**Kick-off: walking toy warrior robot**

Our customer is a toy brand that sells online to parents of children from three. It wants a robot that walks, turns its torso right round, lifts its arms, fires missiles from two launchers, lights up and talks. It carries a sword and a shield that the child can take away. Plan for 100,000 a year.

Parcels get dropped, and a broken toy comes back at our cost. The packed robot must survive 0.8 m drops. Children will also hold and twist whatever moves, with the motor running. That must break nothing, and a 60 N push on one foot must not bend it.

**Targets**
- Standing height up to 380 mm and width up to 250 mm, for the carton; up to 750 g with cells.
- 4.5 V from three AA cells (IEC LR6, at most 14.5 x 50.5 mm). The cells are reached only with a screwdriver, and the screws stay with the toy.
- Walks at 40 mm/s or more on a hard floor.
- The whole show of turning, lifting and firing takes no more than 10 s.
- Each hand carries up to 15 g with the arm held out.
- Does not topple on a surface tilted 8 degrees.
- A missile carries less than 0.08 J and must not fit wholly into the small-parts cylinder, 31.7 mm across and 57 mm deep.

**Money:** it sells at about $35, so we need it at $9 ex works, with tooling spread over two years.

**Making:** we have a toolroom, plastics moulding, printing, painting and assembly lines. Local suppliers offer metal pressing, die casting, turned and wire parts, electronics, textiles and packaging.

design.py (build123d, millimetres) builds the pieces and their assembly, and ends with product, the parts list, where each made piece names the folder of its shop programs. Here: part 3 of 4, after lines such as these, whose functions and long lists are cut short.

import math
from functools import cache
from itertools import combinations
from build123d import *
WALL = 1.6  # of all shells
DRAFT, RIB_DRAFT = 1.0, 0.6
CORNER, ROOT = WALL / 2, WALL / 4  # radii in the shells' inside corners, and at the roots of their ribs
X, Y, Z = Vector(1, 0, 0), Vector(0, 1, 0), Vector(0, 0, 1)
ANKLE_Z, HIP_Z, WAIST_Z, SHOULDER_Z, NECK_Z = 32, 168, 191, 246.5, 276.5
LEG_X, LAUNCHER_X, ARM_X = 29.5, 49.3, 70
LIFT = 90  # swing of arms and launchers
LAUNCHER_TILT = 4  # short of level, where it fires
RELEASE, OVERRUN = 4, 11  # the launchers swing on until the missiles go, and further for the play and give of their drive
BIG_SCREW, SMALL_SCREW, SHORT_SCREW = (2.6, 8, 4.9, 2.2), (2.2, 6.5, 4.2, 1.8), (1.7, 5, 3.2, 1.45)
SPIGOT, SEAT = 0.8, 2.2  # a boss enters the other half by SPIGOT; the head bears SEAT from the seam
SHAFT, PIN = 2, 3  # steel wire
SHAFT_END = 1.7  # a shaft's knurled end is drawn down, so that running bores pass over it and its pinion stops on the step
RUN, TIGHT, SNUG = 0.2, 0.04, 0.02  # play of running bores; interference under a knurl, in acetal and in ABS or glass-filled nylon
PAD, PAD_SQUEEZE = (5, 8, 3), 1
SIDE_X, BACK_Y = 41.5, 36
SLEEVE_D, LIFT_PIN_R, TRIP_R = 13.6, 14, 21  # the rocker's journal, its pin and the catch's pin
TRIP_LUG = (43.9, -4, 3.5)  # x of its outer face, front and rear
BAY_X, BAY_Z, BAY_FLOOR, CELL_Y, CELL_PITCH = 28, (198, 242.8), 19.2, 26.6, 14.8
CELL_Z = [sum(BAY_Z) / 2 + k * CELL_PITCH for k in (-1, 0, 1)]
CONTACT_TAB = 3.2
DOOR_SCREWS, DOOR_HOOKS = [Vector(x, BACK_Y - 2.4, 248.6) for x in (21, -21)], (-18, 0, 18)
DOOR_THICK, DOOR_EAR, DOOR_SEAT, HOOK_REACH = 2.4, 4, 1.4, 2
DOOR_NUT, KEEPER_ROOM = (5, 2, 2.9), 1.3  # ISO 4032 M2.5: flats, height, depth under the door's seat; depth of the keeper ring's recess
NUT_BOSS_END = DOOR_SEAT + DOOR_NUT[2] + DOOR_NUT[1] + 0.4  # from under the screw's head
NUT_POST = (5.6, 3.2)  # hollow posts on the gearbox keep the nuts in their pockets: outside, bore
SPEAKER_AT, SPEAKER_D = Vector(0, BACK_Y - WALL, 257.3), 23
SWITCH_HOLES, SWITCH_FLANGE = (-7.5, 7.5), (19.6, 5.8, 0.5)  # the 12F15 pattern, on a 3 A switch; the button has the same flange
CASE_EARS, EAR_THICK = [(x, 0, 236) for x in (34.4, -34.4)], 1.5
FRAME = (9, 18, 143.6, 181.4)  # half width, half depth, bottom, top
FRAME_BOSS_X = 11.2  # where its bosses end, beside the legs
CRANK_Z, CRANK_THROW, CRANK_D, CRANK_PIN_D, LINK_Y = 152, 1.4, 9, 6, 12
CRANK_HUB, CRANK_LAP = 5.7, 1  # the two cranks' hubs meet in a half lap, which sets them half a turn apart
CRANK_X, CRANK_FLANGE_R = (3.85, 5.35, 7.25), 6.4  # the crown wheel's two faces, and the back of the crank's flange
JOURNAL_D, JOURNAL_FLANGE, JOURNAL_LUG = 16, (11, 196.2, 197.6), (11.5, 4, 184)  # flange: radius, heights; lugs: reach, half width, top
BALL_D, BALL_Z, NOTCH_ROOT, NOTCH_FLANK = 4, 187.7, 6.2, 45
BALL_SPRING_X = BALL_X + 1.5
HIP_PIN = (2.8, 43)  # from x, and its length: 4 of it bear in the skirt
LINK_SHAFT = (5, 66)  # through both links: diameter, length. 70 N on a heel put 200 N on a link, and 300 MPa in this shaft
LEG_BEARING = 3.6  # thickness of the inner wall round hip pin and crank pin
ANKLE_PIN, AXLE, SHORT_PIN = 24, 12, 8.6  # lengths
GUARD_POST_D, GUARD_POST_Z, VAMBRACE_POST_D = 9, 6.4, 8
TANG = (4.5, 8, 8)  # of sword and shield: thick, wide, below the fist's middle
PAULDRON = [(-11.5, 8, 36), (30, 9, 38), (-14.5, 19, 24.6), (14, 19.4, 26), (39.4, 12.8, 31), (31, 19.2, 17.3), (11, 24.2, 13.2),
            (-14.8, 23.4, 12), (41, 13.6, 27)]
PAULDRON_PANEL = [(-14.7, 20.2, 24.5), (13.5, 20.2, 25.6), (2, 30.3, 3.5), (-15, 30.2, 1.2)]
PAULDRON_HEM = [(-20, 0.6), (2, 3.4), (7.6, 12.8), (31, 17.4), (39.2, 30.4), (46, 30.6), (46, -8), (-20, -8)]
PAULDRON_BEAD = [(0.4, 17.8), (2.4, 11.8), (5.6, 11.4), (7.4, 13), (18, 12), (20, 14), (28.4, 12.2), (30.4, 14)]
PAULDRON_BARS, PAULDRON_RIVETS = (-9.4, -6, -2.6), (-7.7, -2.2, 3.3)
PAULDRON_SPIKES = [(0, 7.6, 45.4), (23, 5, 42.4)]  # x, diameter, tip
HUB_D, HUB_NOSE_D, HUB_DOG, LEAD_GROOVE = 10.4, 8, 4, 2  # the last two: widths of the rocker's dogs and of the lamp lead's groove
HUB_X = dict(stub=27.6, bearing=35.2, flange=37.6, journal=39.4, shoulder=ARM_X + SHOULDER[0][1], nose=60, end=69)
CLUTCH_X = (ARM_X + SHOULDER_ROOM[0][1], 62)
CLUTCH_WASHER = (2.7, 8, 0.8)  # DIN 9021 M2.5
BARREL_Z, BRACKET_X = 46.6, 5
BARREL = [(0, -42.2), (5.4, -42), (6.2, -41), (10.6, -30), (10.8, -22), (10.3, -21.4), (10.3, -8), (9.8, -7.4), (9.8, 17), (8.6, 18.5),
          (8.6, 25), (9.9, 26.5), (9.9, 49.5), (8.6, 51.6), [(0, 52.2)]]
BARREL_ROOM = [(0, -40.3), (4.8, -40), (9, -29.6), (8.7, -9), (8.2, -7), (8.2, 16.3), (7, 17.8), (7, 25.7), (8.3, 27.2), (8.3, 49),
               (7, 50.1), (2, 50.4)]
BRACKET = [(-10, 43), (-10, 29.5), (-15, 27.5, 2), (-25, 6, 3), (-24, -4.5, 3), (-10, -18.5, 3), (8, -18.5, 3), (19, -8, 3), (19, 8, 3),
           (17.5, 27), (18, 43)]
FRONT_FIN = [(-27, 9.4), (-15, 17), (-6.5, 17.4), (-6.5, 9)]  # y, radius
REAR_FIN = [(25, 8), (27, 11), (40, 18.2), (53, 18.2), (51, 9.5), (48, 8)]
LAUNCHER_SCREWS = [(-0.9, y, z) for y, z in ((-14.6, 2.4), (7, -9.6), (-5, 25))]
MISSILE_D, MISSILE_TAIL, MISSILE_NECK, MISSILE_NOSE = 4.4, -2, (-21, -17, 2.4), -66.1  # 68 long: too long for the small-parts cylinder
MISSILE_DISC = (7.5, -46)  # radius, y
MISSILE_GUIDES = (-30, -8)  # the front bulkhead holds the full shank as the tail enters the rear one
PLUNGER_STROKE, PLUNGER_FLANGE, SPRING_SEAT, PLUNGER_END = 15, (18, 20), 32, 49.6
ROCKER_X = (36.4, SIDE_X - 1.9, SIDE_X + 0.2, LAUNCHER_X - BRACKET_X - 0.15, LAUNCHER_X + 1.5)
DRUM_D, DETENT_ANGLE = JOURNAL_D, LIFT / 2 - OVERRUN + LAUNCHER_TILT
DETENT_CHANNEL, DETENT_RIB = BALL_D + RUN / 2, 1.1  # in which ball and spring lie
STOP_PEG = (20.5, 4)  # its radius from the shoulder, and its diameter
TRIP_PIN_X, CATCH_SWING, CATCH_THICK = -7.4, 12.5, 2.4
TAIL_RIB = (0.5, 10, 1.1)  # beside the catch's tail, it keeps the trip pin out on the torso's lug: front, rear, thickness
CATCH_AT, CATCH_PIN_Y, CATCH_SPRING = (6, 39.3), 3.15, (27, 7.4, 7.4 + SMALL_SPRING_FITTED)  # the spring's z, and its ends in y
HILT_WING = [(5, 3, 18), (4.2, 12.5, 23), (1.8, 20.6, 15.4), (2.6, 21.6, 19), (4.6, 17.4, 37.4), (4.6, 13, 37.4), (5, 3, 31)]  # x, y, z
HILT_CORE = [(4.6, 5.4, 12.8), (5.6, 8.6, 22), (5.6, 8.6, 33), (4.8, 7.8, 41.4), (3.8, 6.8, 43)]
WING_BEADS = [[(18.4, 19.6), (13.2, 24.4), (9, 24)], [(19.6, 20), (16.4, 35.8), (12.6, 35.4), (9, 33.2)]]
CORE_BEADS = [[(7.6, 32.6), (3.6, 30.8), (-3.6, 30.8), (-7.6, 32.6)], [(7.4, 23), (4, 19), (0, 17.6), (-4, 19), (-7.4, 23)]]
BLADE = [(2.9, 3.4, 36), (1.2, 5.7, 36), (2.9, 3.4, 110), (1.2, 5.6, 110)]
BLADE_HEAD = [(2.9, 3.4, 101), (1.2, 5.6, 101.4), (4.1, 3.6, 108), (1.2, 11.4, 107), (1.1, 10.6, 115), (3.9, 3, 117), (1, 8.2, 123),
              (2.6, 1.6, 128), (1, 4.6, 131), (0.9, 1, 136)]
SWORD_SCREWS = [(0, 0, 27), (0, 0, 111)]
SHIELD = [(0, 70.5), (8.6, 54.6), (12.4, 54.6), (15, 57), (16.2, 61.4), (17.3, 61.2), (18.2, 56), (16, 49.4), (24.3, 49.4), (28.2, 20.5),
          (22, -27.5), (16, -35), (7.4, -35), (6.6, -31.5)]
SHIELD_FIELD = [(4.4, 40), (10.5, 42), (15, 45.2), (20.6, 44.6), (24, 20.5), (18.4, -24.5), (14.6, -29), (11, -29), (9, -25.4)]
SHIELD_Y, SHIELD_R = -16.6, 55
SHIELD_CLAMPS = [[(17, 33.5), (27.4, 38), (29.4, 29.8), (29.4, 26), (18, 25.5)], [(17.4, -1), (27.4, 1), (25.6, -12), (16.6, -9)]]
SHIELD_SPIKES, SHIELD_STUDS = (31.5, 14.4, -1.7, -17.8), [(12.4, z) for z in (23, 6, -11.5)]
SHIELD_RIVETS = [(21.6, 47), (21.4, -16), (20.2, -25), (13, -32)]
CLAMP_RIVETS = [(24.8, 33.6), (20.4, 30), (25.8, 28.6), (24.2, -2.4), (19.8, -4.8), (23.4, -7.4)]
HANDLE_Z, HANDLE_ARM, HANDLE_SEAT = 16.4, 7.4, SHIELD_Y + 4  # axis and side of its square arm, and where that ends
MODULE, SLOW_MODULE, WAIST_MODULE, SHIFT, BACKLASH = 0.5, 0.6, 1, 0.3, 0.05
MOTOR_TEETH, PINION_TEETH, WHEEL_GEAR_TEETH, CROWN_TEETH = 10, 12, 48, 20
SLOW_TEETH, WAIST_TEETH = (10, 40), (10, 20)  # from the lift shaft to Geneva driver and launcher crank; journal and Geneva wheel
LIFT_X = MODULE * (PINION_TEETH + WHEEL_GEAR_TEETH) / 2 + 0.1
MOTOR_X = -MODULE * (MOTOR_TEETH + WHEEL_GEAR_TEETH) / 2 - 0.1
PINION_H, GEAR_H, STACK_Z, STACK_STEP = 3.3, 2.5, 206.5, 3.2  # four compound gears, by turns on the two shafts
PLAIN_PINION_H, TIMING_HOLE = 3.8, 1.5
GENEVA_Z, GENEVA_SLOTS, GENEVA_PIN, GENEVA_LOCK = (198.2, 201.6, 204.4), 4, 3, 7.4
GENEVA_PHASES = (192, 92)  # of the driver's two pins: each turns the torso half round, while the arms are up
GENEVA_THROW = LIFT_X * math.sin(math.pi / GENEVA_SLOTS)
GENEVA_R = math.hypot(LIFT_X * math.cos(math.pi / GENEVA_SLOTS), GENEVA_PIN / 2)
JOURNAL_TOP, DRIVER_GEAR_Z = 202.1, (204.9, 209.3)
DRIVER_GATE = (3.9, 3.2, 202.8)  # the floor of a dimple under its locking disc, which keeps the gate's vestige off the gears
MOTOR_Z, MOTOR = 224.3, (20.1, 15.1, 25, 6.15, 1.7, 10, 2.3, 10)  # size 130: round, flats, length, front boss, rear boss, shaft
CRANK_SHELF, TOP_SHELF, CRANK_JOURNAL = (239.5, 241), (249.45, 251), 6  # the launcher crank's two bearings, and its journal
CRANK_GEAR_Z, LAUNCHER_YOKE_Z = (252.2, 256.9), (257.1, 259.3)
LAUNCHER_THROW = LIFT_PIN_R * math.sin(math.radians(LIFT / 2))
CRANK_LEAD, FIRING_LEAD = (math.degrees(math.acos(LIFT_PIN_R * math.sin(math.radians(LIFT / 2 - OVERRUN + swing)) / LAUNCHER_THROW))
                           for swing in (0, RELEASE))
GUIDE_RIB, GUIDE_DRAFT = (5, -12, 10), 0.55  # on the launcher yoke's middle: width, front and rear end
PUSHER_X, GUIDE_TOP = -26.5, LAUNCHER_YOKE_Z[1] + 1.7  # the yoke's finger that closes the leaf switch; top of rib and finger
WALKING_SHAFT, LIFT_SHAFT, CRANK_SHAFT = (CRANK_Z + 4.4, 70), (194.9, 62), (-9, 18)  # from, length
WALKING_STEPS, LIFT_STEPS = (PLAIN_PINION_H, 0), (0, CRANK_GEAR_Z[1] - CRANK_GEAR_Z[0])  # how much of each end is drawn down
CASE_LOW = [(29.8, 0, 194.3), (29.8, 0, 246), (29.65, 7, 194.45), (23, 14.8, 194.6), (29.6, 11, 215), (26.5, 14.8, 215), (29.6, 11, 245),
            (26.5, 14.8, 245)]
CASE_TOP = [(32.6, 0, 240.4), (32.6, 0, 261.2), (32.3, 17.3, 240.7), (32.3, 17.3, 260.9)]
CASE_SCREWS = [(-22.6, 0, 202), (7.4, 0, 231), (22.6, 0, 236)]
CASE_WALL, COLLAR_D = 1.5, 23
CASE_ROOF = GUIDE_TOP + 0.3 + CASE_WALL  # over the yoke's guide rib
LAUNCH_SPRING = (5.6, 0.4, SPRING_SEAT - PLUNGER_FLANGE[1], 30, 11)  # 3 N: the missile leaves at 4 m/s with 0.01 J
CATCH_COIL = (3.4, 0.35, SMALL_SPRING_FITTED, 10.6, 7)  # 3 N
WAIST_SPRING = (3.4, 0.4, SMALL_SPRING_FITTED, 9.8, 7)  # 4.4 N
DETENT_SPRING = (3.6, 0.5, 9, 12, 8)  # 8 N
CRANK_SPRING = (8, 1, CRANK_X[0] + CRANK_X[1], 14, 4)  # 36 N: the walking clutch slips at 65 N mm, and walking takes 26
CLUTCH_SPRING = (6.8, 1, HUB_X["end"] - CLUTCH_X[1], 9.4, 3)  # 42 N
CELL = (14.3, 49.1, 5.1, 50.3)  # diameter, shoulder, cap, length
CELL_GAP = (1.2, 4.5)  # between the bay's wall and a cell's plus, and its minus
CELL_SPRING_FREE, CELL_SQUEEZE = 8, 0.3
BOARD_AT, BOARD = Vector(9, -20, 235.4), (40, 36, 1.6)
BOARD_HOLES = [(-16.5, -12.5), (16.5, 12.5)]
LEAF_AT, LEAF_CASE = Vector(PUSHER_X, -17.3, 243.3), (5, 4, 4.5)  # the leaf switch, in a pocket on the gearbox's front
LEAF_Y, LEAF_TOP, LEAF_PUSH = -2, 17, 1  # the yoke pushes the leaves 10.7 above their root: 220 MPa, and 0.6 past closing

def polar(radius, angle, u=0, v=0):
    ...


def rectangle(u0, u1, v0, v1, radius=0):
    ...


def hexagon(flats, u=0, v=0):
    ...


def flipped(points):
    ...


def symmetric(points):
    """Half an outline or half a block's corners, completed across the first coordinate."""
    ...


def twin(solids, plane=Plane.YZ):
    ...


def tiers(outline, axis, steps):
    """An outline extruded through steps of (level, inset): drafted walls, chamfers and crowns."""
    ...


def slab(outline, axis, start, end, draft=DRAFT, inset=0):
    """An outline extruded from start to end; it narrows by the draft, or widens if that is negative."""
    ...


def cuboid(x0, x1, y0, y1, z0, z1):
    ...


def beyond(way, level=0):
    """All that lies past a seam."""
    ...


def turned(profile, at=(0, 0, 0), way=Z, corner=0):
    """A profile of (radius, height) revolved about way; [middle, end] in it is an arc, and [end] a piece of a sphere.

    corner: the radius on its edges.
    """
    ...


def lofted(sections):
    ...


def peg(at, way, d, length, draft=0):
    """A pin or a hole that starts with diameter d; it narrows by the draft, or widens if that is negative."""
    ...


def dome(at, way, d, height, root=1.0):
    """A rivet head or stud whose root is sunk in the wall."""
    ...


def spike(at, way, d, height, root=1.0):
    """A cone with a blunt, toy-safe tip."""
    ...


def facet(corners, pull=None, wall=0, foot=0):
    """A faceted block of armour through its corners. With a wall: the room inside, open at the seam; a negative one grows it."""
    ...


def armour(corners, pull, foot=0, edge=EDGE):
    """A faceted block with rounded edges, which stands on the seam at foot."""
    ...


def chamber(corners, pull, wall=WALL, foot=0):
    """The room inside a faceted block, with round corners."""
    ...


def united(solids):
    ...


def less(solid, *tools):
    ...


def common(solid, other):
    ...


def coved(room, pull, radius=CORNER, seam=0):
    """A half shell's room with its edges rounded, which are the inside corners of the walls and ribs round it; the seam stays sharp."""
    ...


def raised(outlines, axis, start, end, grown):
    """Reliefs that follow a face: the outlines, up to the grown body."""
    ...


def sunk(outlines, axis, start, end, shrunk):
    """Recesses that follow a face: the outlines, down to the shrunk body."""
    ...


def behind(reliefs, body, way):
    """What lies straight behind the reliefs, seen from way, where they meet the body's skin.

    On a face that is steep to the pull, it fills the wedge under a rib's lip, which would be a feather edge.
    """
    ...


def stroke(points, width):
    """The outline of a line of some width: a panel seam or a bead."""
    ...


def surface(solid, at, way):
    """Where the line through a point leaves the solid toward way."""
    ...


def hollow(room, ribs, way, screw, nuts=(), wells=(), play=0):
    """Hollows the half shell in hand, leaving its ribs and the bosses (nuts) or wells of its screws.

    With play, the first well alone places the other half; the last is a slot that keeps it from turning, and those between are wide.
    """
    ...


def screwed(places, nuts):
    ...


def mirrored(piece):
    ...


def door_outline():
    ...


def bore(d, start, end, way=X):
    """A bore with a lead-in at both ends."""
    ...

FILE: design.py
def make_shoulder_guard():
    """Alike front and rear, so that it serves both arms; its post is cemented into the shoulder."""
    across = lambda corners: corners + [(x, -y, z) for x, y, z in corners]
    beam, panel = across(PAULDRON), across(PAULDRON_PANEL)
    block = lambda corners, wall=0: facet(corners, Z, wall, -3)
    with BuildPart() as guard:
        add([armour(beam, Z, -3, 0.8), armour(panel, Z, -3, 0.6)])
        # the hatched panel, then beads, bars, rivets and vents on the beam
        field = sunk([[(-12.8, 21.3), (9.6, 21.3), (1, 29.1), (-13, 29.1)]], "z", 2, 27, block(panel, 0.6))
        ribs = raised([stroke([(x - 9, 21), (x + 9, 30)], 1.3) for x in range(-17, 16, 4)], "z", 2, 27, block(panel, -0.1))
        grooves = less(united(field), *ribs)
        add(twin(common(grooves, united(behind(grooves.solids(), block(panel, -0.02), Y))).solids(), Plane.XZ), mode=Mode.SUBTRACT)
        trim = raised([stroke(PAULDRON_BEAD, 0.9)], "z", 24, 38, block(beam, -0.5))
        trim += raised([rectangle(x - 0.7, x + 0.7, 13, 17.6) for x in PAULDRON_BARS], "z", 23, 36, block(beam, -0.6))
        trim += [dome(surface(block(beam), (x, 10, 0), Z), Z, 1.8, 0.9, 1.2) for x in PAULDRON_RIVETS]
        add(twin(trim, Plane.XZ) + raised([rectangle(6, 16, -7, 7)], "z", 36, 40, block(beam, -0.9)))
        add(sunk([rectangle(x, x + 1, -7.6, 7.6) for x in (31.2, 33, 34.8, 36.6)] + [rectangle(17.6, 28.6, -6.6, 6.6)], "z", 30, 40,
                 block(beam, 0.5))
            + sunk([rectangle(x, x + 1, -5.6, 5.6) for x in (7.4, 9.5, 11.6, 13.7)], "z", 36, 40, block(beam, -0.2)), mode=Mode.SUBTRACT)
        add([spike((x, 0, 37.4), Z, d, tip - 37.4, 1.4) for x, d, tip in PAULDRON_SPIKES] + [peg((0, 0, 35.6), Z, 12, 2, 20)])
        room = united([chamber(beam, Z, WALL, -3), chamber(panel, Z, WALL + 0.3, -3)])
        hollow(room, [peg((0, 0, GUARD_POST_Z), Z, GUARD_POST_D, 31, -RIB_DRAFT)], Z, BIG_SCREW)
        add([slab(PAULDRON_HEM, "y", -35, 35, 0), slab(rectangle(-20, -11, -18, 18), "z", -5, 16),
             turned([(3.2, GUARD_POST_Z - 1), (2.9, 35), (1.7, 36.4), (1.6, 40)])], mode=Mode.SUBTRACT)
    return guard.part


def hub_flat():
    return cuboid(CLUTCH_X[0] + 0.3, 70, -5, 5, 3.1, 6)


def journal_d(x):
    """The hub's journal narrows outward by its draft."""
    return HUB_D - 2 * (x - HUB_X["journal"]) * math.tan(math.radians(RIB_DRAFT))


def make_shoulder_hub():
    """Carries the arm."""
    at = HUB_X
    profile = [(3.5, at["stub"]), (3.93, at["stub"] + 0.4), (4.04, at["flange"]), (8.75, at["flange"]), (8.75, at["journal"]),
               (HUB_D / 2, at["journal"]), (journal_d(at["shoulder"]) / 2, at["shoulder"]),
               (HUB_NOSE_D / 2, at["shoulder"]), (HUB_NOSE_D / 2 - 0.04, at["nose"] - 0.3), (HUB_NOSE_D / 2 - 0.3, at["nose"]),
               (2.3, at["nose"]), (2.2, at["end"])]
    with BuildPart() as hub:
        add(turned(profile, way=X))
        groove = slab(rectangle(-LEAD_GROOVE / 2, LEAD_GROOVE / 2, -10, -2.7), "x", at["flange"] - 0.01, at["nose"] + 0.01, -RIB_DRAFT)
        notch = cuboid(at["flange"], at["journal"], HUB_D / 2, 10, -(HUB_DOG + 0.1) / 2, (HUB_DOG + 0.1) / 2)
        add([peg((at["stub"], 0, 0.6), X, 4.2, 27, RIB_DRAFT), peg((at["end"], 0, 0), -X, 1.82, 12, RIB_DRAFT), groove, hub_flat(),
             *twin([notch], Plane.XZ)], mode=Mode.SUBTRACT)
    return hub.part


def make_clutch_disc():
    """Keyed on the hub's flat and pressed on the arm by a spring, so that a child can pose or force the arm.

    Its sleeve meets the washer if the arm is pulled, and its open slot drops over the lamp's lead
    """
    (start, end), stop = CLUTCH_X, HUB_X["end"] - 0.3
    with BuildPart() as disc:
        add(turned([(9, start), (9, start + 1.6), (5.8, start + 1.6), (5.6, end), (4.7, end), (4.6, stop), (3.62, stop), (3.55, end)],
                   way=X))
        pocket = less(peg((start - 1, 0, 0), X, HUB_NOSE_D + RUN, end - start - 0.4), hub_flat().translate((0, 0, 0.1)))
        slot = slab(rectangle(-LEAD_GROOVE / 2, LEAD_GROOVE / 2, -10, -2), "x", start - 1, stop + 1, -RIB_DRAFT)
        add([pocket, peg((start, 0, 0), X, 4.8, 9), slot], mode=Mode.SUBTRACT)
    return disc.part


# ---------------------------------------------------------------- Launchers and weapons


def stop_peg_at():
    """Where the peg must stand on the bracket to meet the trip lug's front at the end of the swing back."""
    radius, d = STOP_PEG
    return polar(radius, math.degrees(math.acos((TRIP_LUG[1] - d / 2) / radius)) + LIFT + LAUNCHER_TILT - OVERRUN)


def make_rocker():
    """The launcher yoke swings it by its pin, and its two dogs take the arm's hub along, so that arm and launcher keep their distance.

    The launcher's sprung ball sits in its drum's one notch. A launcher that is forced leaves the notch and waits at a stop, where
    the next cycle picks it up again
    """
    pin_end, sleeve, plate, drum, end = ROCKER_X
    arm = symmetric([(7.4, 4), (2.8, LIFT_PIN_R + 2.8, 2.6)])
    lean, flank = math.tan(math.radians(RIB_DRAFT)), 3 / math.tan(math.radians(NOTCH_FLANK))
    tip = DRUM_D / 2 - (end - drum) * lean
    with BuildPart() as rocker:
        add(turned([(SLEEVE_D / 2 - 0.3, sleeve), (SLEEVE_D / 2, sleeve + 0.3), (SLEEVE_D / 2, plate), (9.4, plate), (9.4, drum),
                    (DRUM_D / 2, drum), (tip, end - 0.4), (tip - 0.3, end)], way=X))
        steps = [(x, (LAUNCHER_X - x) * lean) for x in (LAUNCHER_X - BALL_D / 2 - 0.5, end + 1)]
        add(tiers(symmetric([(0, NOTCH_ROOT), (flank, NOTCH_ROOT + 3)]), "x", steps), mode=Mode.SUBTRACT)
        add([slab(arm, "x", plate, drum, 0),
             turned([(PIN / 2 - 0.3, pin_end), (PIN / 2 - 0.05, pin_end + 0.3), (PIN / 2, plate)], (0, 0, LIFT_PIN_R), X)])
        add(peg((sleeve, 0, 0), X, journal_d(sleeve) + RUN, end - sleeve, RIB_DRAFT), mode=Mode.SUBTRACT)
        dog = rectangle((HUB_D + RUN) / 2, SLEEVE_D / 2, -HUB_DOG / 2, HUB_DOG / 2)
        dog = common(tiers(dog, "x", [(sleeve + 0.3, 0), (HUB_X["flange"] + 0.4, 0), (HUB_X["flange"], 0.3)]),
                     peg((30, 0, 0), X, SLEEVE_D, 12))
        add(twin(dog.solids(), Plane.XZ))
    return rocker.part


def detent_ribs(side):
    """The channel of the launcher's ball and spring: a wall round three sides, and a low rib under them"""
    half, near, far = DETENT_CHANNEL / 2, (DRUM_D + 2 * RUN) / 2, BALL_SPRING_X + DETENT_SPRING[2]
    wall = symmetric([(half, far), (half, near), (half + DETENT_RIB, near), (half + DETENT_RIB, far + DETENT_RIB)])
    bed = rectangle(-DETENT_RIB / 2, DETENT_RIB / 2, near, far + 0.5)
    return [slab(outline, "x", start, BRACKET_X * side, -RIB_DRAFT).rotate(Axis.X, DETENT_ANGLE)
            for outline, start in ((wall, 0), (bed, half * side))]


def launcher_half(side):
    """The outer (1) or inner (-1) half of the left launcher with its bracket."""
    pull, axis, (spring_z, _, spring_end) = X * side, (0, 0, BARREL_Z), CATCH_SPRING
    plate = tiers(BRACKET, "x", [(0, 0), (side * (BRACKET_X - 1), 0.1), (side * BRACKET_X, 1)])
    plate_room = slab([(y, z, 3 * len(radius)) for y, z, *radius in BRACKET], "x", -side, side * (BRACKET_X - WALL), inset=WALL)
    upright = lambda fin, up: slab([(y, BARREL_Z + up * r) for y, r in fin], "x", 0, side, 0)
    level = lambda fin: facet([(side * r * (0.85 if fin is FRONT_FIN and r > 9 else 0.95), y, BARREL_Z + s * (0.9 - r / 55)) for y, r in fin
                               for s in (1, -1)], pull)
    bulkhead = lambda y: slab(rectangle(y, y + 1.4, BARREL_Z - 9.5, BARREL_Z + 9.5), "x", -side, 11 * side, -RIB_DRAFT)
    with BuildPart() as half:
        add([turned(BARREL, axis, Y), plate, upright(FRONT_FIN, 1), upright(REAR_FIN, 1), upright(REAR_FIN, -1), level(FRONT_FIN),
             level(REAR_FIN)])
        add(beyond(-pull), mode=Mode.SUBTRACT)
        # bulkheads that guide missile and plunger; the catch's boss and spring pocket
        bulkheads = [bulkhead(y) for y in (*MISSILE_GUIDES, PLUNGER_FLANGE[0] - PLUNGER_STROKE - 1.4, SPRING_SEAT)]
        barrel_room = coved(less(turned(BARREL_ROOM, axis, Y, CORNER), beyond(-pull, 0.5), *bulkheads), pull, ROOT)
        ribs = [peg((1.5 * side, *CATCH_AT), pull, 6.8, 9, -RIB_DRAFT),
                slab(rectangle(spring_end, 19, spring_z - 3, spring_z + 3), "x", 0, 5 * side, -RIB_DRAFT),
                *(slab(rectangle(spring_end - 3, spring_end + 0.5, spring_z + s * 2.1, spring_z + s * 3.2), "x", 0, 5 * side, -RIB_DRAFT)
                  for s in (1, -1)), *detent_ribs(side)]
        if side < 0:  # the peg that ends the swing back, and the socket of the rocker's drum
            add(peg((1 - BRACKET_X, *stop_peg_at()), -X, STOP_PEG[1], 3.4, RIB_DRAFT))
            ribs.append(peg((-DETENT_CHANNEL / 2, 0, 0), -X, DRUM_D + 2.8, 3, -RIB_DRAFT))
        else:  # the collar that leaves it little end play against the arm, and the rib on which the catch's tail slides
            add(peg((BRACKET_X - 0.5, 0, 0), X, 14, HUB_X["shoulder"] - LAUNCHER_X - BRACKET_X + 0.5 - RUN / 2, DRAFT))
            front, rear, thick = TAIL_RIB
            ribs.append(slab(rectangle(front, rear, TRIP_R - thick / 2, TRIP_R + thick / 2), "x", (CATCH_THICK + RUN) / 2, BRACKET_X,
                             -RIB_DRAFT))
        hollow(united([barrel_room, less(coved(plate_room, pull), *bulkheads)]), ribs, X, SMALL_SCREW, **screwed(LAUNCHER_SCREWS, side > 0))
        # bores of missile and plunger, a lead-in for the shoulder of the missile's groove, the catch's slot and pivot
        holes = [peg((0, -45, BARREL_Z), Y, MISSILE_D + 0.4, 40), peg((0, -4, BARREL_Z), Y, 4.2, 42),
                 peg((0, MISSILE_GUIDES[0] + 0.7, BARREL_Z), Y, MISSILE_D, 1, -45), peg((-4, *CATCH_AT), X, SHAFT + 0.05, 8.1),
                 slab([(-22, 37.3), (-8.2, 37.3), (-8.2, 34), (10, 34), (10, BARREL_Z - 1), (-22, BARREL_Z - 1)], "x", -1.6, 1.6, 0)]
        if side > 0:
            holes.append(peg((3, 0, 0), X, journal_d(LAUNCHER_X + 3.4) + RUN, 8, -RIB_DRAFT))
        else:  # the drum's bore, and the trip pin's slot, whose end stops the swing forward
            travel = (CATCH_AT[1] - TRIP_R) * math.sin(math.radians(CATCH_SWING))
            holes += [peg((-BRACKET_X, 0, 0), X, DRUM_D + RUN, BRACKET_X - 1, RIB_DRAFT),
                      slab(rectangle(CATCH_PIN_Y - 1.15, CATCH_PIN_Y + travel + SHAFT / 2 + 0.08, TRIP_R - 1.7, TRIP_R + 1.4, 1),
                           "x", -2, -6, 0)]
        add(holes, mode=Mode.SUBTRACT)
    return half.part


def make_left_launcher_outer():
    return launcher_half(1)


def make_left_launcher_inner():
    return launcher_half(-1)


def make_right_launcher_outer():
    return mirrored(launcher_half(1))


def make_right_launcher_inner():
    return mirrored(launcher_half(-1))


def make_missile():
    """Ball nose, four fins on a disc, and a shank with a groove for the catch."""
    front, rear, neck = MISSILE_NECK
    radius, (rim, disc) = MISSILE_D / 2, MISSILE_DISC
    profile = [(0, MISSILE_NOSE - 3.9), [(1.8, MISSILE_NOSE + 3.45)], (1.8, disc - 1.3), (rim - 0.1, disc - 0.8), (rim, disc),
               (rim - 0.1, disc + 0.8), (radius, disc + 1.2), (radius, front - 1.5), (neck / 2, front),
               (neck / 2, rear), (radius, rear + 0.03), (radius, MISSILE_TAIL - 2), (1.3, MISSILE_TAIL - 0.1), (0, MISSILE_TAIL)]
    fin = [(3.2, MISSILE_NOSE + 1), (rim - 0.3, disc - 0.5)]
    with BuildPart() as missile:
        add(turned(profile, way=Y))
        add([facet([(t * (0.75 - abs(r) / 30), y, r) for r, y in symmetric(fin) + [(0, y) for _, y in fin] for t in (1, -1)]),
             slab(symmetric(fin), "z", -0.6, 0.6, 0)])
        add(peg((0, MISSILE_NOSE, 1.6), -Z, 3.8, 6, -2), mode=Mode.SUBTRACT)  # the ball is cored from below
    return missile.part


def make_plunger():
    """Keeps the spring captive in the barrel"""
    front, rear = PLUNGER_FLANGE
    with BuildPart() as plunger:
        add(turned([(0, MISSILE_TAIL), (1.6, MISSILE_TAIL + 0.05), (1.9, MISSILE_TAIL + 0.4), (1.9, front), (3.9, front + 0.05),
                    (3.9, rear), (1.9, rear + 0.05), (1.9, PLUNGER_END - 0.4), (1.5, PLUNGER_END), (0, PLUNGER_END + 0.05)], way=Y))
    return plunger.part


def make_catch():
    """Its hook holds the missile by 52 N mm against the launch spring's 17; the torso's lug pushes its tail"""
    (y, z), (_, hook, neck), (spring_z, spring_y, _) = CATCH_AT, MISSILE_NECK, CATCH_SPRING
    tip = BARREL_Z - neck / 2 - 0.05
    outline = [(hook, tip), (hook - 1, tip), (hook - 2.8, tip - 1.8), (hook - 2.4, z + 3.7), (y - 14, z + 1.2), (y - 6, z - 1.4),
               (y - 3.6, z - 4), (CATCH_PIN_Y - 2.3, TRIP_R - 2.3, 1.5), (CATCH_PIN_Y + 2.6, TRIP_R - 2.3, 1.5),
               (spring_y, spring_z - 2.6), (spring_y, spring_z - 0.7), (spring_y + 2, spring_z - 0.5), (spring_y + 2, spring_z + 0.5),
               (spring_y, spring_z + 0.7), (spring_y, spring_z + 3), (y + 2.8, z - 1), (y + 2.8, z + 2.8, 2), (y - 4, z + 3),
               (hook + 3, z + 4.7), (hook, z + 4.8)]
    with BuildPart() as catch:
        add(slab(outline, "x", -CATCH_THICK / 2, CATCH_THICK / 2, 0))
        add([peg((-2, y, z), X, SHAFT + RUN, 4), peg((-2, CATCH_PIN_Y, TRIP_R), X, SHAFT - TIGHT, 4)], mode=Mode.SUBTRACT)
    return catch.part


def tang(top):
    thick, wide, deep = TANG
    return tiers(rectangle(-thick / 2, thick / 2, -wide / 2, wide / 2), "z", [(-deep, 1.1), (-deep + 2, 0), (top, 0)])


def sword_half(side):
    """Half the sword along its edge; the screws' heads lie in the left one."""
    pull = X * side
    this_side = lambda corners, *ways: [(side * x, s * y, z) for x, y, z in corners for s in ways]
    blocks = [this_side(HILT_WING, 1), this_side(HILT_WING, -1), this_side(HILT_CORE, 1, -1), this_side(BLADE, 1, -1),
              this_side(BLADE_HEAD, 1, -1)]
    with BuildPart() as half:
        add([common(tang(16), beyond(pull)), *(armour(b, pull, 0, 0.6) for b in blocks)])
        wing = facet(blocks[0], pull)
        beads = lambda lines, block: raised([stroke(line, 1.2) for line in lines], "x", 0, 8 * side, facet(block, pull, -0.6))
        add(twin([dome(surface(wing, (0, 14.6, 28.6), pull), pull, 4.2, 1.7), *beads(WING_BEADS, blocks[0])], Plane.XZ)
            + beads(CORE_BEADS, blocks[2]))
        rooms = [facet(b, pull, 1.5) for b in blocks[:3]] + [slab(rectangle(-3, 3, 38, 107), "x", -side, 1.4 * side),
                                                             slab(symmetric([(3, 103), (7.4, 108.4), (6.4, 116), (1.6, 124)]), "x", -side,
                                                                  1.7 * side, 35)]
        hollow(united(rooms), [], -X, SHORT_SCREW, **screwed(SWORD_SCREWS, side < 0))
    return half.part


def make_sword_right():
    return sword_half(-1)


def make_sword_left():
    return sword_half(1)


def shield_face(height=0):
    """All that lies behind the shield's bowed face, raised by a height."""
    return peg((0, SHIELD_Y + SHIELD_R, -50), Z, 2 * (SHIELD_R + height), 130)


def make_shield():
    """Bowed plate with a raised rim, horns, clamps and spikes."""
    socket = rectangle(-HANDLE_ARM / 2, HANDLE_ARM / 2, HANDLE_Z - HANDLE_ARM / 2, HANDLE_Z + HANDLE_ARM / 2)
    on_face = lambda x, z, height=0: (x, SHIELD_Y + SHIELD_R - math.sqrt((SHIELD_R + height) ** 2 - x * x), z)
    outline = SHIELD + flipped(SHIELD[:0:-1])
    with BuildPart() as shield:
        add(raised([outline], "y", -4, -24, shield_face(0.8)))
        add(sunk([symmetric(SHIELD_FIELD)], "y", -6, -24, shield_face()), mode=Mode.SUBTRACT)
        # horns, clamps, studs, rivets and the row of spikes
        horn = [(5.6, 43), (11, 45.4), (15.4, 50), (17.2, 56), (16.7, 59), (14.6, 55.4), (9, 51), (6.4, 48)]
        trim = raised([*SHIELD_CLAMPS, horn], "y", -4, -24, shield_face(1.8)) + [spike(on_face(x, z), -Y, 6, 6.4) for x, z in SHIELD_STUDS]
        trim += [dome(on_face(x, z, height), -Y, 2.4, 0.8)
                 for rivets, height in ((SHIELD_RIVETS, 0.8), (CLAMP_RIVETS, 1.8)) for x, z in rivets]
        add(twin(trim) + raised([[(0, 67.5), (6.4, 55.6), (-6.4, 55.6)]], "y", -12, -24, shield_face(1.6)))
        add([solid for z in SHIELD_SPIKES
             for solid in (peg(on_face(0, z, -RIB_DRAFT), -Y, 11, 1.8, 12), spike(on_face(0, z, 1.2), -Y, 8.4, 8.6))]
            + [turned([(5, 0), (4.7, 2), (3.6, 2), (3.4, 3), (2.2, 3), (2, 2.3), (0, 2.6)], on_face(0, 46.5), -Y),
               dome(on_face(0, 59.4, 1.6), -Y, 2.6, 0.9), dome(on_face(0, -28.4, 0.8), -Y, 2.4, 0.8)])
        # the hollow back, the handle's socket round the boss of its screw, and the spikes' cores
        add(shield_face(-WALL), mode=Mode.SUBTRACT)
        add(slab(socket, "y", HANDLE_SEAT + 2, SHIELD_Y + 1, -DRAFT, -1.4))
        (d, length, _, _), seat, low = SMALL_SCREW, (0, HANDLE_SEAT, HANDLE_Z), socket[0][1]
        recess = less(tiers(socket, "y", [(HANDLE_SEAT + 2.1, -0.4), (HANDLE_SEAT + 1.7, -0.05), (SHIELD_Y + WALL, 0)]),
                      peg(seat, -Y, 2 * d, 9, -DRAFT))
        cores = [turned([(2.9, 0), (0.6, 7.6)], on_face(0, z, -WALL - 0.1), -Y) for z in SHIELD_SPIKES if abs(z - HANDLE_Z) > HANDLE_ARM]
        cores += [slab(rectangle(-1.6, 1.6, low + 0.05, low + 1.4), "y", SHIELD_Y + WALL + 0.1, SHIELD_Y - 4.4),
                  peg(seat, -Y, 0.82 * d, length - SEAT + 1, RIB_DRAFT)]
        add([recess, *cores], mode=Mode.SUBTRACT)
    return shield.part


def make_shield_handle():
    """Its tang goes into the fist; its square arm sits in the shield's socket, on a screw at the bottom of a well"""
    (thick, wide, deep), (d, _, head, _), half = TANG, SMALL_SCREW, HANDLE_ARM / 2
    drafted = lambda outline, front: tiers(outline, "y", [(y, abs(y) * math.tan(math.radians(RIB_DRAFT))) for y in (front, 0, wide / 2)])
    with BuildPart() as handle:
        add([common(tang(HANDLE_Z), drafted(rectangle(-thick / 2, thick / 2, -deep, HANDLE_Z), -wide / 2)),
             drafted(rectangle(-half - 0.1, half + 0.1, HANDLE_Z - half - 0.1, HANDLE_Z + half + 0.1), HANDLE_SEAT)])
        add(turned([(d / 2 + 0.15, 0), (d / 2 + 0.15, SEAT), (head / 2 + 0.2, SEAT), (head / 2 + 0.4, 20)], (0, HANDLE_SEAT, HANDLE_Z), Y),
            mode=Mode.SUBTRACT)
    return handle.part


# ---------------------------------------------------------------- Drive


def gear(teeth, start, end, module=MODULE, phase=0):
    """Involute spur teeth; pinions are shifted out and wheels in."""
    shift, pitch, angle = SHIFT if teeth < 17 else -SHIFT, module * teeth / 2, math.radians(20)
    base, tip, root = pitch * math.cos(angle), pitch + module * (1 + shift), pitch - module * (1.25 - shift)
    involute = lambda r: math.tan(a := math.acos(min(base / r, 1))) - a
    thickness = module * (math.pi / 2 + 2 * shift * math.tan(angle)) - BACKLASH
    half = lambda r: math.degrees(thickness / (2 * pitch) + involute(pitch) - involute(r))
    radii, flanks = (root, (root + tip) / 2 + 0.05, tip), []
    for k in range(teeth):
        flanks += [[polar(r, phase + k * 360 / teeth + s * half(r)) for r in radii[::-s]] for s in (-1, 1)]
    with BuildPart() as wheel:
        with BuildSketch(Plane.XY.offset(start)):
            with BuildLine():
                for flank, following in zip(flanks, flanks[1:] + flanks[:1]):
                    ThreePointArc(*flank)
                    Line(flank[-1], following[0])
            make_face()
        extrude(amount=end - start, dir=Z)
    return wheel.solid()


def pinion(teeth, start, end, module=MODULE):
    return gear(teeth, start, end, module, 180 / teeth)


def ring_core(outside, inside, start, end):
    """A ring that is cored out of a gear's face."""
    return less(peg((0, 0, start), Z, outside, end - start), peg((0, 0, start), Z, inside, end - start))


def timing_hole(radius, start, end):
    """Faces the front when the gears go into the case."""
    return peg((0, -radius, start), Z, TIMING_HOLE, end - start)


def compound_gear(fit, teeth=PINION_TEETH, module=MODULE, foot=0):
    top = PINION_H + GEAR_H
    with BuildPart() as wheel:
        add([pinion(teeth, foot, PINION_H, module), gear(WHEEL_GEAR_TEETH, PINION_H, top), peg((0, 0, top), Z, 4.4, 0.5)])
        add([ring_core(19.6, 5.6, top - 1, top), bore(SHAFT + fit, foot, top + 0.5, Z)], mode=Mode.SUBTRACT)
    return wheel.part


def make_idler_gear():
    return compound_gear(RUN / 2)


def make_shaft_gear():
    return compound_gear(-SNUG)


def make_lift_gear():
    """Its coarser, wider pinion turns the Geneva driver."""
    return compound_gear(-SNUG, SLOW_TEETH[0], SLOW_MODULE, DRIVER_GEAR_Z[0] + 0.4 - STACK_Z)

def plain_pinion(teeth, hole, height=PLAIN_PINION_H, module=MODULE):
    with BuildPart() as small:
        add(pinion(teeth, 0, height, module))
        add(bore(hole, 0, height, Z), mode=Mode.SUBTRACT)
    return small.part


def make_motor_pinion():
    return plain_pinion(MOTOR_TEETH, SHAFT - TIGHT)


def make_hip_pinion():
    return plain_pinion(PINION_TEETH, SHAFT_END - SNUG)


def make_lift_pinion():
    return plain_pinion(SLOW_TEETH[0], SHAFT_END - SNUG, LIFT_STEPS[1], SLOW_MODULE)


def make_geneva_driver():
    """Its two pins step the Geneva wheel twice a cycle; between times its disc locks the waist facing forward."""
    low, (gear_z, top) = JOURNAL_TOP + 0.1, DRIVER_GEAR_Z
    ways = lambda more: [peg((*polar(LIFT_X, phase), low - 1), Z, 2 * (GENEVA_R + 0.3 + more), 5) for phase in GENEVA_PHASES]
    with BuildPart() as driver:
        add(peg((0, 0, low), Z, 2 * GENEVA_LOCK, gear_z - low))
        add([*ways(0), less(ring_core(2 * (GENEVA_LOCK - WALL), 5, low, gear_z), *ways(3))], mode=Mode.SUBTRACT)
        add([gear(SLOW_TEETH[1], gear_z, top, SLOW_MODULE), peg((0, 0, top), Z, 4.4, 0.3)])
        add([peg((*polar(GENEVA_THROW, phase), low), Z, GENEVA_PIN, gear_z - low) for phase in GENEVA_PHASES])
        add([ring_core(19, 5.6, gear_z + 1.7, top), timing_hole(8.5, gear_z, top), bore(SHAFT + RUN / 2, low, top + 0.3, Z),
             peg(DRIVER_GATE, -Z, 1.4, 1, -15)], mode=Mode.SUBTRACT)
    return driver.part


def make_geneva_wheel():
    """Each step of its four slots runs its teeth half round the journal's gear."""
    (low, middle, top), half, step = GENEVA_Z, GENEVA_PIN / 2 + 0.07, 360 // GENEVA_SLOTS
    slot = slab(rectangle(LIFT_X - GENEVA_THROW - half, 15, -half, half, half - 0.05), "z", middle, top + 1, 0)
    hub_top = DRIVER_GEAR_Z[0] + 0.3
    with BuildPart() as wheel:
        add(peg((0, 0, middle), Z, 2 * GENEVA_R, top - middle))
        add([slot.rotate(Axis.Z, a + step / 2) for a in range(0, 360, step)], mode=Mode.SUBTRACT)
        add([peg((*polar(LIFT_X, a), middle), Z, 2 * GENEVA_LOCK + 0.14, 4) for a in range(0, 360, step)], mode=Mode.SUBTRACT)
        add([gear(WAIST_TEETH[1], low, middle, WAIST_MODULE), peg((0, 0, top), Z, 4.4, hub_top - top)])
        add([ring_core(14, 5.4, low, middle - 1.1), bore(SHAFT + RUN / 2, low, hub_top, Z)], mode=Mode.SUBTRACT)
    return wheel.part


def make_waist_journal():
    """Two lugs keep it in the skirt and a ball keeps it from turning; the gearbox turns on its greased neck, under its flange.

    The gear's base radius, 4.7, is twice the neck's friction circle even when dry, so the torso drives itself round freely.
    """
    (rim, low, high), (reach, half, lug_top), bottom, teeth_top = JOURNAL_FLANGE, JOURNAL_LUG, FRAME[3] + 0.2, GENEVA_Z[1] - 0.3
    flank, inside = 3 / math.tan(math.radians(NOTCH_FLANK)), NOTCH_ROOT - 1
    with BuildPart() as journal:
        add(turned([(JOURNAL_D / 2 - 0.13, bottom), (JOURNAL_D / 2, low), (rim, low), (rim, high)]))
        window = slab(rectangle(-half - 0.05, half + 0.05, inside, 15), "z", lug_top, high + 1, -RIB_DRAFT)
        add(twin([less(window, peg((0, 0, lug_top), Z, JOURNAL_D - 0.3, 16, RIB_DRAFT))], Plane.XZ), mode=Mode.SUBTRACT)
        steps = [(z, (z - BALL_Z) * math.tan(math.radians(RIB_DRAFT))) for z in (bottom - 1, BALL_Z + 1.6)]
        add(tiers([(NOTCH_ROOT, 0), (NOTCH_ROOT + 3, -flank), (NOTCH_ROOT + 3, flank)], "z", steps), mode=Mode.SUBTRACT)
        add([pinion(WAIST_TEETH[0], high, teeth_top, WAIST_MODULE), peg((0, 0, teeth_top), Z, 4.4, JOURNAL_TOP - teeth_top),
             *twin([cuboid(-half, half, inside + 0.5, reach, bottom, lug_top)], Plane.XZ)])
        add([turned([(inside, bottom), (inside - 0.2, low - 0.2)]), bore(SHAFT + RUN, low - 0.2, JOURNAL_TOP, Z),
             timing_hole(reach - 1.8, bottom, lug_top)], mode=Mode.SUBTRACT)
    return journal.part


def make_walking_crank():
    """Runs greased in the hip frame at 75 rpm; its pin works in the leg's slot, and its flange is the face of the walking clutch."""
    (_, front, back), face, seat, hub = CRANK_X, FRAME_BOSS_X - 0.1, (PIN - SNUG) / 2, CRANK_HUB / 2
    pin_at, pin_end = (0, 0, -CRANK_THROW), face + LEG_BEARING + 0.4
    with BuildPart() as crank:
        add([turned([(hub - 0.06, -CRANK_LAP), (hub, front), (CRANK_FLANGE_R, front), (CRANK_FLANGE_R, back), (CRANK_D / 2, back),
                     (CRANK_D / 2 - 0.04, face)], way=X),
             turned([(CRANK_PIN_D / 2, face), (CRANK_PIN_D / 2 - 0.04, pin_end - 0.4), (CRANK_PIN_D / 2 - 0.4, pin_end)], pin_at, X)])
        add([cuboid(-2, CRANK_LAP, -4, 4, -4, 0.05), peg(Vector(pin_at) + X * pin_end, -X, 2, pin_end - face, RIB_DRAFT),
             turned([(PIN / 2 + 0.2, -CRANK_LAP), (PIN / 2 + 0.2, CRANK_LAP), (seat, CRANK_LAP + 0.4), (seat, 9.5)], way=X)],
            mode=Mode.SUBTRACT)
    return crank.part


def make_crown_wheel():
    """Loose on the left crank's hub and sprung against its flange, so that it slips when the legs are held or forced."""
    (front, back, _), mean = CRANK_X, MODULE * CROWN_TEETH / 2
    root = front + 0.05
    section = lambda r, tip, narrow, wide: Wire.make_polygon([(tip, -narrow, r), (tip, narrow, r), (root, wide, r), (root, -wide, r)])
    inner, middle, outer = section(mean - 0.5, 2.68, 0.12, 0.3), section(mean, 2.68, 0.18, 0.61), section(mean + 1.3, 2.87, 0.13, 0.95)
    tooth = united([lofted([inner, middle]), lofted([middle, outer])])
    with BuildPart() as wheel:
        add([peg((front, 0, 0), X, 2 * mean + 2.8, back - front),
             *(tooth.rotate(Axis.X, k * 360 / CROWN_TEETH) for k in range(CROWN_TEETH))])
        add(bore(CRANK_HUB + RUN, front, back), mode=Mode.SUBTRACT)
    return wheel.part


def launcher_crank_pin():
    return Vector(*polar(LAUNCHER_THROW, -90 - CRANK_LEAD), LAUNCHER_YOKE_Z[0])


def crank_journal(play=0):
    """The launcher crank's journal, which narrows downward by its draft."""
    return peg((0, 0, TOP_SHELF[1] + 0.1), -Z, CRANK_JOURNAL + play, TOP_SHELF[1] - CRANK_SHELF[0] + 0.6, RIB_DRAFT)


def make_launcher_crank():
    """Turns once a cycle on a journal of its own, in two shelves of the gearbox."""
    (low, top), collar = CRANK_GEAR_Z, TOP_SHELF[1] + 0.1
    with BuildPart() as wheel:
        add([gear(SLOW_TEETH[1], low, top, SLOW_MODULE), peg((0, 0, collar), Z, CRANK_JOURNAL + 1.6, low - collar), crank_journal(),
             peg(launcher_crank_pin() - Z, Z, 2.6, 3.1)])
        add([ring_core(19, CRANK_JOURNAL + 1.6, low, top - 2), timing_hole(7, low, top), peg((0, 0, top), -Z, 3, 20, RIB_DRAFT)],
            mode=Mode.SUBTRACT)
    return wheel.part


def guide_half(y):
    """Half the guide rib's width. It tapers with its channel's draft, so that the yoke can skew least as the missiles go."""
    return GUIDE_RIB[0] / 2 + y * math.tan(math.radians(GUIDE_DRAFT))


def make_launcher_yoke():
    """Scotch yoke: the launcher crank works in its slot, its forks swing both rockers, and its pusher closes the leaf switch.

    The guide rib bridges the slot, in line with the crank, so that one held arm cannot jam it.
    """
    (low, high), reach, jaw = LAUNCHER_YOKE_Z, LAUNCHER_THROW + 1.6, PIN / 2 + 0.1
    fork = slab(rectangle(34.4, 39.2, -3.7, 3.7), "z", SHOULDER_Z + 9.1, SHOULDER_Z + LIFT_PIN_R + 0.8, 0.6)
    mouth = [(35.9, -jaw), (38.6, -jaw), (39.4, -jaw - 0.8), (39.4, jaw + 0.8), (38.6, jaw), (35.9, jaw)]
    nose = LEAF_AT.Y + LEAF_Y - LEAF_PUSH + LAUNCHER_THROW
    front, rear = ((guide_half(y), y, 0.5) for y in GUIDE_RIB[1:])
    plan = [front, (guide_half(-4.8), -4.8, CORNER), (18, -4.8), (26, -3), (35, -3), (35, 3), (26, 3), (18, 4.8),
            (guide_half(4.8), 4.8, CORNER), rear]
    with BuildPart() as yoke:
        add([slab(symmetric(plan), "z", low, high, 0), slab(symmetric([front, rear]), "z", high, GUIDE_TOP, 0), *twin([fork]),
             cuboid(PUSHER_X - 1, PUSHER_X + 1, nose, 2.8, high - 0.5, GUIDE_TOP)])
        add([slab(rectangle(-reach, reach, -1.4, 1.4, 1.3), "z", low, high + 0.3, 0), *twin([slab(mouth, "z", 250, 265, 0)])],
            mode=Mode.SUBTRACT)
    return yoke.part


def board_place():
    return Plane(BOARD_AT, X, -Y).location


def board_screws():
    return [BOARD_AT + (u, -BOARD[2], v) for u, v in BOARD_HOLES]


def gearbox_half(side):
    """The front (-1) or rear (1) half of the gearbox: motor cradle, greased bearings and the yoke's guides"""
    pull, (across, flats, length, nose, _, tail, _, _) = Y * side, MOTOR
    blocks = [symmetric([(x, y * side, z) for x, y, z in corners]) for corners in (CASE_LOW, CASE_TOP)]
    shelf = lambda x0, x1, z0, z1: slab(rectangle(x0, x1, z0, z1), "y", 0, 18 * side, -0.55)
    motor_top, motor_side = MOTOR_Z + length, MOTOR_X + across / 2
    # bearings of the two shafts and the launcher crank, then the motor's cradle
    idler_top = STACK_Z + 2 * STACK_STEP + PINION_H + GEAR_H + 0.7
    ribs = [shelf(-30, 30, MOTOR_Z - 1.5, MOTOR_Z - 0.1), shelf(12.9, 30, idler_top, idler_top + 1.4), shelf(12.6, 18, 195, GENEVA_Z[0] - 0.15),
            shelf(-27.2, 27.2, *TOP_SHELF),
            slab([(motor_side + 0.2, MOTOR_Z - 1), (motor_side + 1.4, MOTOR_Z - 1), (motor_side + 1.4, CRANK_SHELF[0]), (5, CRANK_SHELF[0]),
                  (5, CRANK_SHELF[1]), (motor_side + 0.2, CRANK_SHELF[1])], "y", 0, 18 * side, -0.55)]
    ribs += [slab(rectangle(MOTOR_X + s * 5 - 0.6, MOTOR_X + s * 5 + 0.6, MOTOR_Z - 1, MOTOR_Z + 9.5), "y", (flats / 2 + 0.05) * side, 18 * side,
                  -0.6) for s in (1, -1)]
    ear = slab(rectangle(29, CASE_EARS[0][0] + 2.9, CASE_EARS[0][2] - 2.9, CASE_EARS[0][2] + 2.9, 1), "y", 0, EAR_THICK * side, 0)
    # the channel of the yoke's guide rib, and the roof that ties its two sides together
    reach = CASE_TOP[-1][1] * side
    channel = guide_half(GUIDE_RIB[2] if side > 0 else reach + LAUNCHER_THROW) + 0.05
    outside = channel + 0.15 + CASE_WALL
    roof = slab(rectangle(-outside, outside, LAUNCHER_YOKE_Z[0] - 2, CASE_ROOF, CORNER), "y", 0, reach, GUIDE_DRAFT)
    with BuildPart() as half:
        bosses = [turned([(COLLAR_D / 2 - 3.4, WAIST_Z + 0.05), (COLLAR_D / 2, WAIST_Z + 0.2), (COLLAR_D / 2, 195)]),
                  *twin([peg((31.4, 0, SHOULDER_Z), X, 11, HUB_X["bearing"] - 31.4)])]
        add([*(armour(b, pull, 0, CASE_WALL + CORNER) for b in blocks), *twin([ear]), roof,
             *(common(boss, beyond(pull)) for boss in bosses)])
        if side < 0:  # the board's posts, and the leaf switch's pocket
            (wide, _, high), (x, y, z) = LEAF_CASE, LEAF_AT
            pocket = lambda grown, start: slab(rectangle(x - wide / 2, x + wide / 2, z, z + high), "y", start, y - 1.3, 0, -grown)
            add([peg((u, BOARD_AT.Y, v), Y, 5, 6.4 if v < 240 else 3.6, -DRAFT) for u, _, v in board_screws()])
            add(less(pocket(1.2, y + 0.5), pocket(0.05, y)))
        else:  # the posts behind the battery door's nuts, which take the push of the screwdriver
            tip = DOOR_SCREWS[0] - Y * (NUT_BOSS_END + RUN)
            add(twin([less(peg(tip, -Y, NUT_POST[0], tip.Y - reach + 0.5, -RIB_DRAFT), peg(tip, -Y, NUT_POST[1], tip.Y, RIB_DRAFT))]))
        room = united([chamber(b, pull, CASE_WALL) for b in blocks])
        hollow(coved(less(room, *ribs), pull, ROOT), [], Y, BIG_SCREW, **screwed(CASE_SCREWS, side > 0))
        window = lambda x0, x1, z0, z1, deep: slab(rectangle(x0, x1, z0, z1), "y", deep * side, -side, -0.55)
        # seats of journal, shafts, launcher crank and motor, the yoke's channel and the slot of its pusher
        holes = [peg((0, 0, 190), Z, JOURNAL_D + RUN, 6.5), peg((0, 0, MOTOR_Z - 3), Z, SHAFT + RUN / 2, 4), crank_journal(RUN / 2),
                 peg((LIFT_X, 0, LIFT_SHAFT[0] - 0.1), Z, SHAFT + RUN / 2, 57),
                 peg((MOTOR_X, 0, MOTOR_Z - 3), Z, nose + 0.05, 4), peg((MOTOR_X, 0, motor_top - 1), Z, tail + 0.05, 4),
                 slab(rectangle(-channel, channel, LAUNCHER_YOKE_Z[0] - 0.2, GUIDE_TOP + 0.15), "y", reach, -side, -GUIDE_DRAFT),
                 window(PUSHER_X - 1.5, PUSHER_X + 1.5, LAUNCHER_YOKE_Z[1] - 0.7, 263, 19)]
        # in both ends: the hub's bearing, the ear's hole and the yoke's window
        holes += twin([bore(8.15, 30, HUB_X["bearing"]).translate(Z * SHOULDER_Z), peg(Vector(CASE_EARS[0]) - Y * 3, Y, 2.9, 6),
                       window(30, 34, LAUNCHER_YOKE_Z[0] - 0.05, LAUNCHER_YOKE_Z[1] + 0.1, 3.1 + LAUNCHER_THROW)])
        if side < 0:  # a window for the motor's leads, and the board's pilot holes
            holes += [slab(rectangle(MOTOR_X - 7.5, MOTOR_X + 7.5, motor_top - 14, motor_top - 0.2, 1), "y", -11, -19, -DRAFT),
                      *(peg((x, BOARD_AT.Y - 1, z), Y, 1.84, 6.6, RIB_DRAFT) for x, _, z in board_screws())]
        add(holes, mode=Mode.SUBTRACT)
    return half.part


def make_gearbox_front():
    return gearbox_half(-1)


def make_gearbox_rear():
    return gearbox_half(1)


def pin_profile(d, length, drawn=(0, 0)):
    """Both ends are chamfered; drawn: how much of each is drawn down for a pinion."""
    ends = [[(0.4 * SHAFT_END, 0), (SHAFT_END / 2, 0.1 * SHAFT_END), (SHAFT_END / 2, step - 0.3), (d / 2, step)] if step else
            [(0.4 * d, 0), (d / 2, 0.1 * d)] for step in drawn]
    return ends[0] + [(r, length - z) for r, z in ends[1][::-1]]


def wire_pin(*sizes):
    """Steel wire; the knurls by which it grips in plastic are left out"""
    with BuildPart() as pin:
        add(turned(pin_profile(*sizes)))
    return pin.part


def make_walking_shaft():
    return wire_pin(SHAFT, WALKING_SHAFT[1], WALKING_STEPS)


def make_lift_shaft():
    return wire_pin(SHAFT, LIFT_SHAFT[1], LIFT_STEPS)


def make_link_shaft():
    return wire_pin(*LINK_SHAFT)


def make_crank_shaft():
    return wire_pin(PIN, CRANK_SHAFT[1])


def make_hip_pin():
    return wire_pin(PIN, HIP_PIN[1])


def make_ankle_pin():
    return wire_pin(PIN, ANKLE_PIN)


def make_axle():
    return wire_pin(SHAFT, AXLE)


def make_short_pin():
    return wire_pin(SHAFT, SHORT_PIN)


def coil(outer, wire, length):
    with BuildPart() as spring:
        with BuildSketch():
            Circle(outer / 2)
            Circle(outer / 2 - wire, mode=Mode.SUBTRACT)
        extrude(amount=length)
    return spring.part


def make_launch_spring():
    return coil(*LAUNCH_SPRING[:3])


def make_catch_spring():
    return coil(*CATCH_COIL[:3])


def make_waist_spring():
    return coil(*WAIST_SPRING[:3])


def make_detent_spring():
    return coil(*DETENT_SPRING[:3])


def make_crank_spring():
    return coil(*CRANK_SPRING[:3])


def make_clutch_spring():
    return coil(*CLUTCH_SPRING[:3])


# ---------------------------------------------------------------- Electrics and bought parts


def make_battery_door():
    """Three hooks below and two sunk screws above, which O-rings keep captive"""
    inner, low = BACK_Y - WALL, BAY_Z[0] - 1.2
    outer = inner + DOOR_THICK
    with BuildPart() as door:
        add([slab(door_outline(), "y", inner, outer, 14),
             *(cuboid(x - 2.7, x + 2.7, inner - 1.4, inner, low - HOOK_REACH, low + 2.4) for x in DOOR_HOOKS)])
        add([peg(at - Y * DOOR_SEAT, Y, 2 * DOOR_EAR - 0.2, 2.2, -2) for at in DOOR_SCREWS])
        add([*(turned([(1.4, -2), (1.4, 0), (2.7, 0), (2.8, 4)], at, Y) for at in DOOR_SCREWS),
             *(cuboid(-12, 12, outer - 0.3, outer + 1, z, z + 1) for z in (234, 236.4, 238.8))], mode=Mode.SUBTRACT)
    return door.part


def make_board():
    with BuildPart() as board:
        with BuildSketch():
            RectangleRounded(*BOARD[:2], 1)
            with Locations(*BOARD_HOLES):
                Circle(1.2, mode=Mode.SUBTRACT)
        extrude(amount=BOARD[2])
    return board.part


def tapping_screw(d, length, head, height):
    with BuildPart() as screw:
        add(turned([(0.1 * d, -length), (d / 2, 0.8 * d - length), (d / 2, 0), (head / 2, 0), (head / 2, 0.57 * height),
                    (head / 3, height - 0.04)]))
        add([cuboid(-u, u, -v, v, height * 0.5, height) for u, v in ((d / 2, 0.25), (0.25, d / 2))], mode=Mode.SUBTRACT)
    return screw.part


def bought(*solids, holes=()):
    with BuildPart() as unit:
        add(list(solids))
        if holes:
            add(list(holes), mode=Mode.SUBTRACT)
    return unit.part


def o_ring(bore_d, cord, *_):
    with BuildPart() as ring:
        Torus((bore_d + cord) / 2, cord / 2)
    return ring.part


def make_pad():
    with BuildPart() as pad:
        Box(*PAD, align=(Align.CENTER, Align.CENTER, Align.MIN))
    return pad.part


def make_ball():
    with BuildPart() as ball:
        Sphere(BALL_D / 2)
    return ball.part


def make_door_screw():
    """ISO 7045 M2.5 x 8."""
    slots = [cuboid(-u, u, -v, v, 1, 2.1) for u, v in ((1.3, 0.25), (0.25, 1.3))]
    return bought(turned([(1.25, -8), (1.25, 0), (2.5, 0), (2.5, 1.2), (1.6, 2.1)]), holes=slots)


def make_door_nut():
    flats, height, _ = DOOR_NUT
    return bought(slab(hexagon(flats), "z", 0, height, 0), holes=[peg((0, 0, 0), Z, 2.5, height)])


def make_clutch_washer():
    hole, outside, thick = CLUTCH_WASHER
    return bought(peg((0, 0, 0), Z, outside, thick), holes=[peg((0, 0, 0), Z, hole, thick)])


def make_motor():
    """Shaft down, terminals to the front."""
    across, flats, length, nose, nose_h, tail, tail_h, _ = MOTOR
    can = common(peg((0, 0, 0), Z, across, length), cuboid(-11, 11, -flats / 2, flats / 2, 0, length))
    return bought(can, peg((0, 0, 0), -Z, nose, nose_h), peg((0, 0, length), Z, tail, tail_h),
                  cuboid(-4.25, 4.25, -flats / 2 - 1.4, -7, length - 4.6, length - 0.4),
                  holes=[peg((0, 0, -3), Z, SHAFT + 0.06, length + 4)])


def make_motor_shaft():
    return bought(peg((0, 0, -MOTOR[7]), Z, SHAFT, MOTOR[7] + MOTOR[2]))


def make_capacitor():
    return bought(turned([(0, -1.1), (2, -0.9), (2.5, 0), (2, 0.9), (0, 1.1)], (0, -1.2, -5.4), Y),
                  *twin([cuboid(0.9, 1.4, -1.9, -1.4, -4.4, 2)]))


def make_cell():
    """IEC LR6, minus down."""
    d, shoulder, cap_d, length = CELL
    upright = (Align.CENTER, Align.CENTER, Align.MIN)
    with BuildPart() as cell:
        Cylinder(d / 2, shoulder, align=upright)
        chamfer(cell.edges().filter_by(GeomType.CIRCLE), 0.45)
        Cylinder(cap_d / 2, length, align=upright)
    return cell.part


def make_lamp():
    return bought(turned([(2.9, 0), (2.9, 1), (2.5, 1), (2.5, 6.1), [(1.77, 7.87), (0, 8.6)]]), cuboid(-1.5, 1.5, -0.25, 0.25, -4, 0))


def contact(side, poles):
    """Plated strip on an end wall of the bay: a button for plus, a conical spring for minus, and a barbed tab through the floor."""
    wall, heights, reach = side * BAY_X, [CELL_Z[k] for k in poles], CELL_GAP[1] - 0.4 + CELL_SQUEEZE
    tab = CONTACT_TAB / 2
    solids = [cuboid(wall, wall - side * 0.4, BAY_FLOOR, CELL_Y + 5.5, min(heights) - 5.5, max(heights) + 5.5)]
    for z, plus in zip(heights, poles.values()):
        cone = [(2.5, 0), (2, CELL_GAP[0] - 0.4)] if plus else [(4.4, 0), (2.4, reach), (1.8, reach), (3.7, 0.3)]
        solids += [turned(cone + [(0, cone[-1][1])], (wall - side * 0.4, CELL_Y, z), -X * side),
                   cuboid(wall, wall - side, BAY_FLOOR - 3.4, BAY_FLOOR, z - tab, z + tab)]
        barbs = [(BAY_FLOOR - 1.5, z - tab - 0.4), (BAY_FLOOR - 1.5, z + tab + 0.4), (BAY_FLOOR - 3, z + tab), (BAY_FLOOR - 3, z - tab)]
        solids.append(slab(barbs, "x", wall, wall - side * 0.4, 0))
    return bought(*solids)


def make_speaker():
    return bought(turned([(SPEAKER_D / 2, 0), (SPEAKER_D / 2, 2.4), (7, 3.6), (6.5, 5.6)]),
                  holes=[turned([(SPEAKER_D / 2 - 1.2, 0), (3, 1.4)])])


def switch_case(*openings):
    """Case with one wide solder tag, behind a flange with two screw holes."""
    long, wide, thick = SWITCH_FLANGE
    solids = [cuboid(-long / 2, long / 2, -wide / 2, wide / 2, -thick, 0), cuboid(-5.3, 5.3, -wide / 2, wide / 2, -5, 0),
              cuboid(-3.4, 3.4, -0.3, 0.3, -7.5, -5)]
    return bought(*solids, holes=[*openings, *(peg((x, 0, -1), Z, 2.2, 2) for x in SWITCH_HOLES)])


def make_switch():
    return switch_case(cuboid(-4.5, 4.5, -1.6, 1.6, -2.6, -0.8), cuboid(-3, 3, -1.6, 1.6, -1, 1))


def make_switch_knob():
    return bought(cuboid(-3, 0, -1.5, 1.5, -1, 8), cuboid(-4.5, 1.5, -1.5, 1.5, -2.5, -0.9))


def make_leaf_switch():
    wide, deep, high = LEAF_CASE
    return bought(cuboid(-wide / 2, wide / 2, -deep, 0, 0, high), *twin([cuboid(0.6, 1.8, LEAF_Y - 0.2, LEAF_Y, -2.5, 0)]))
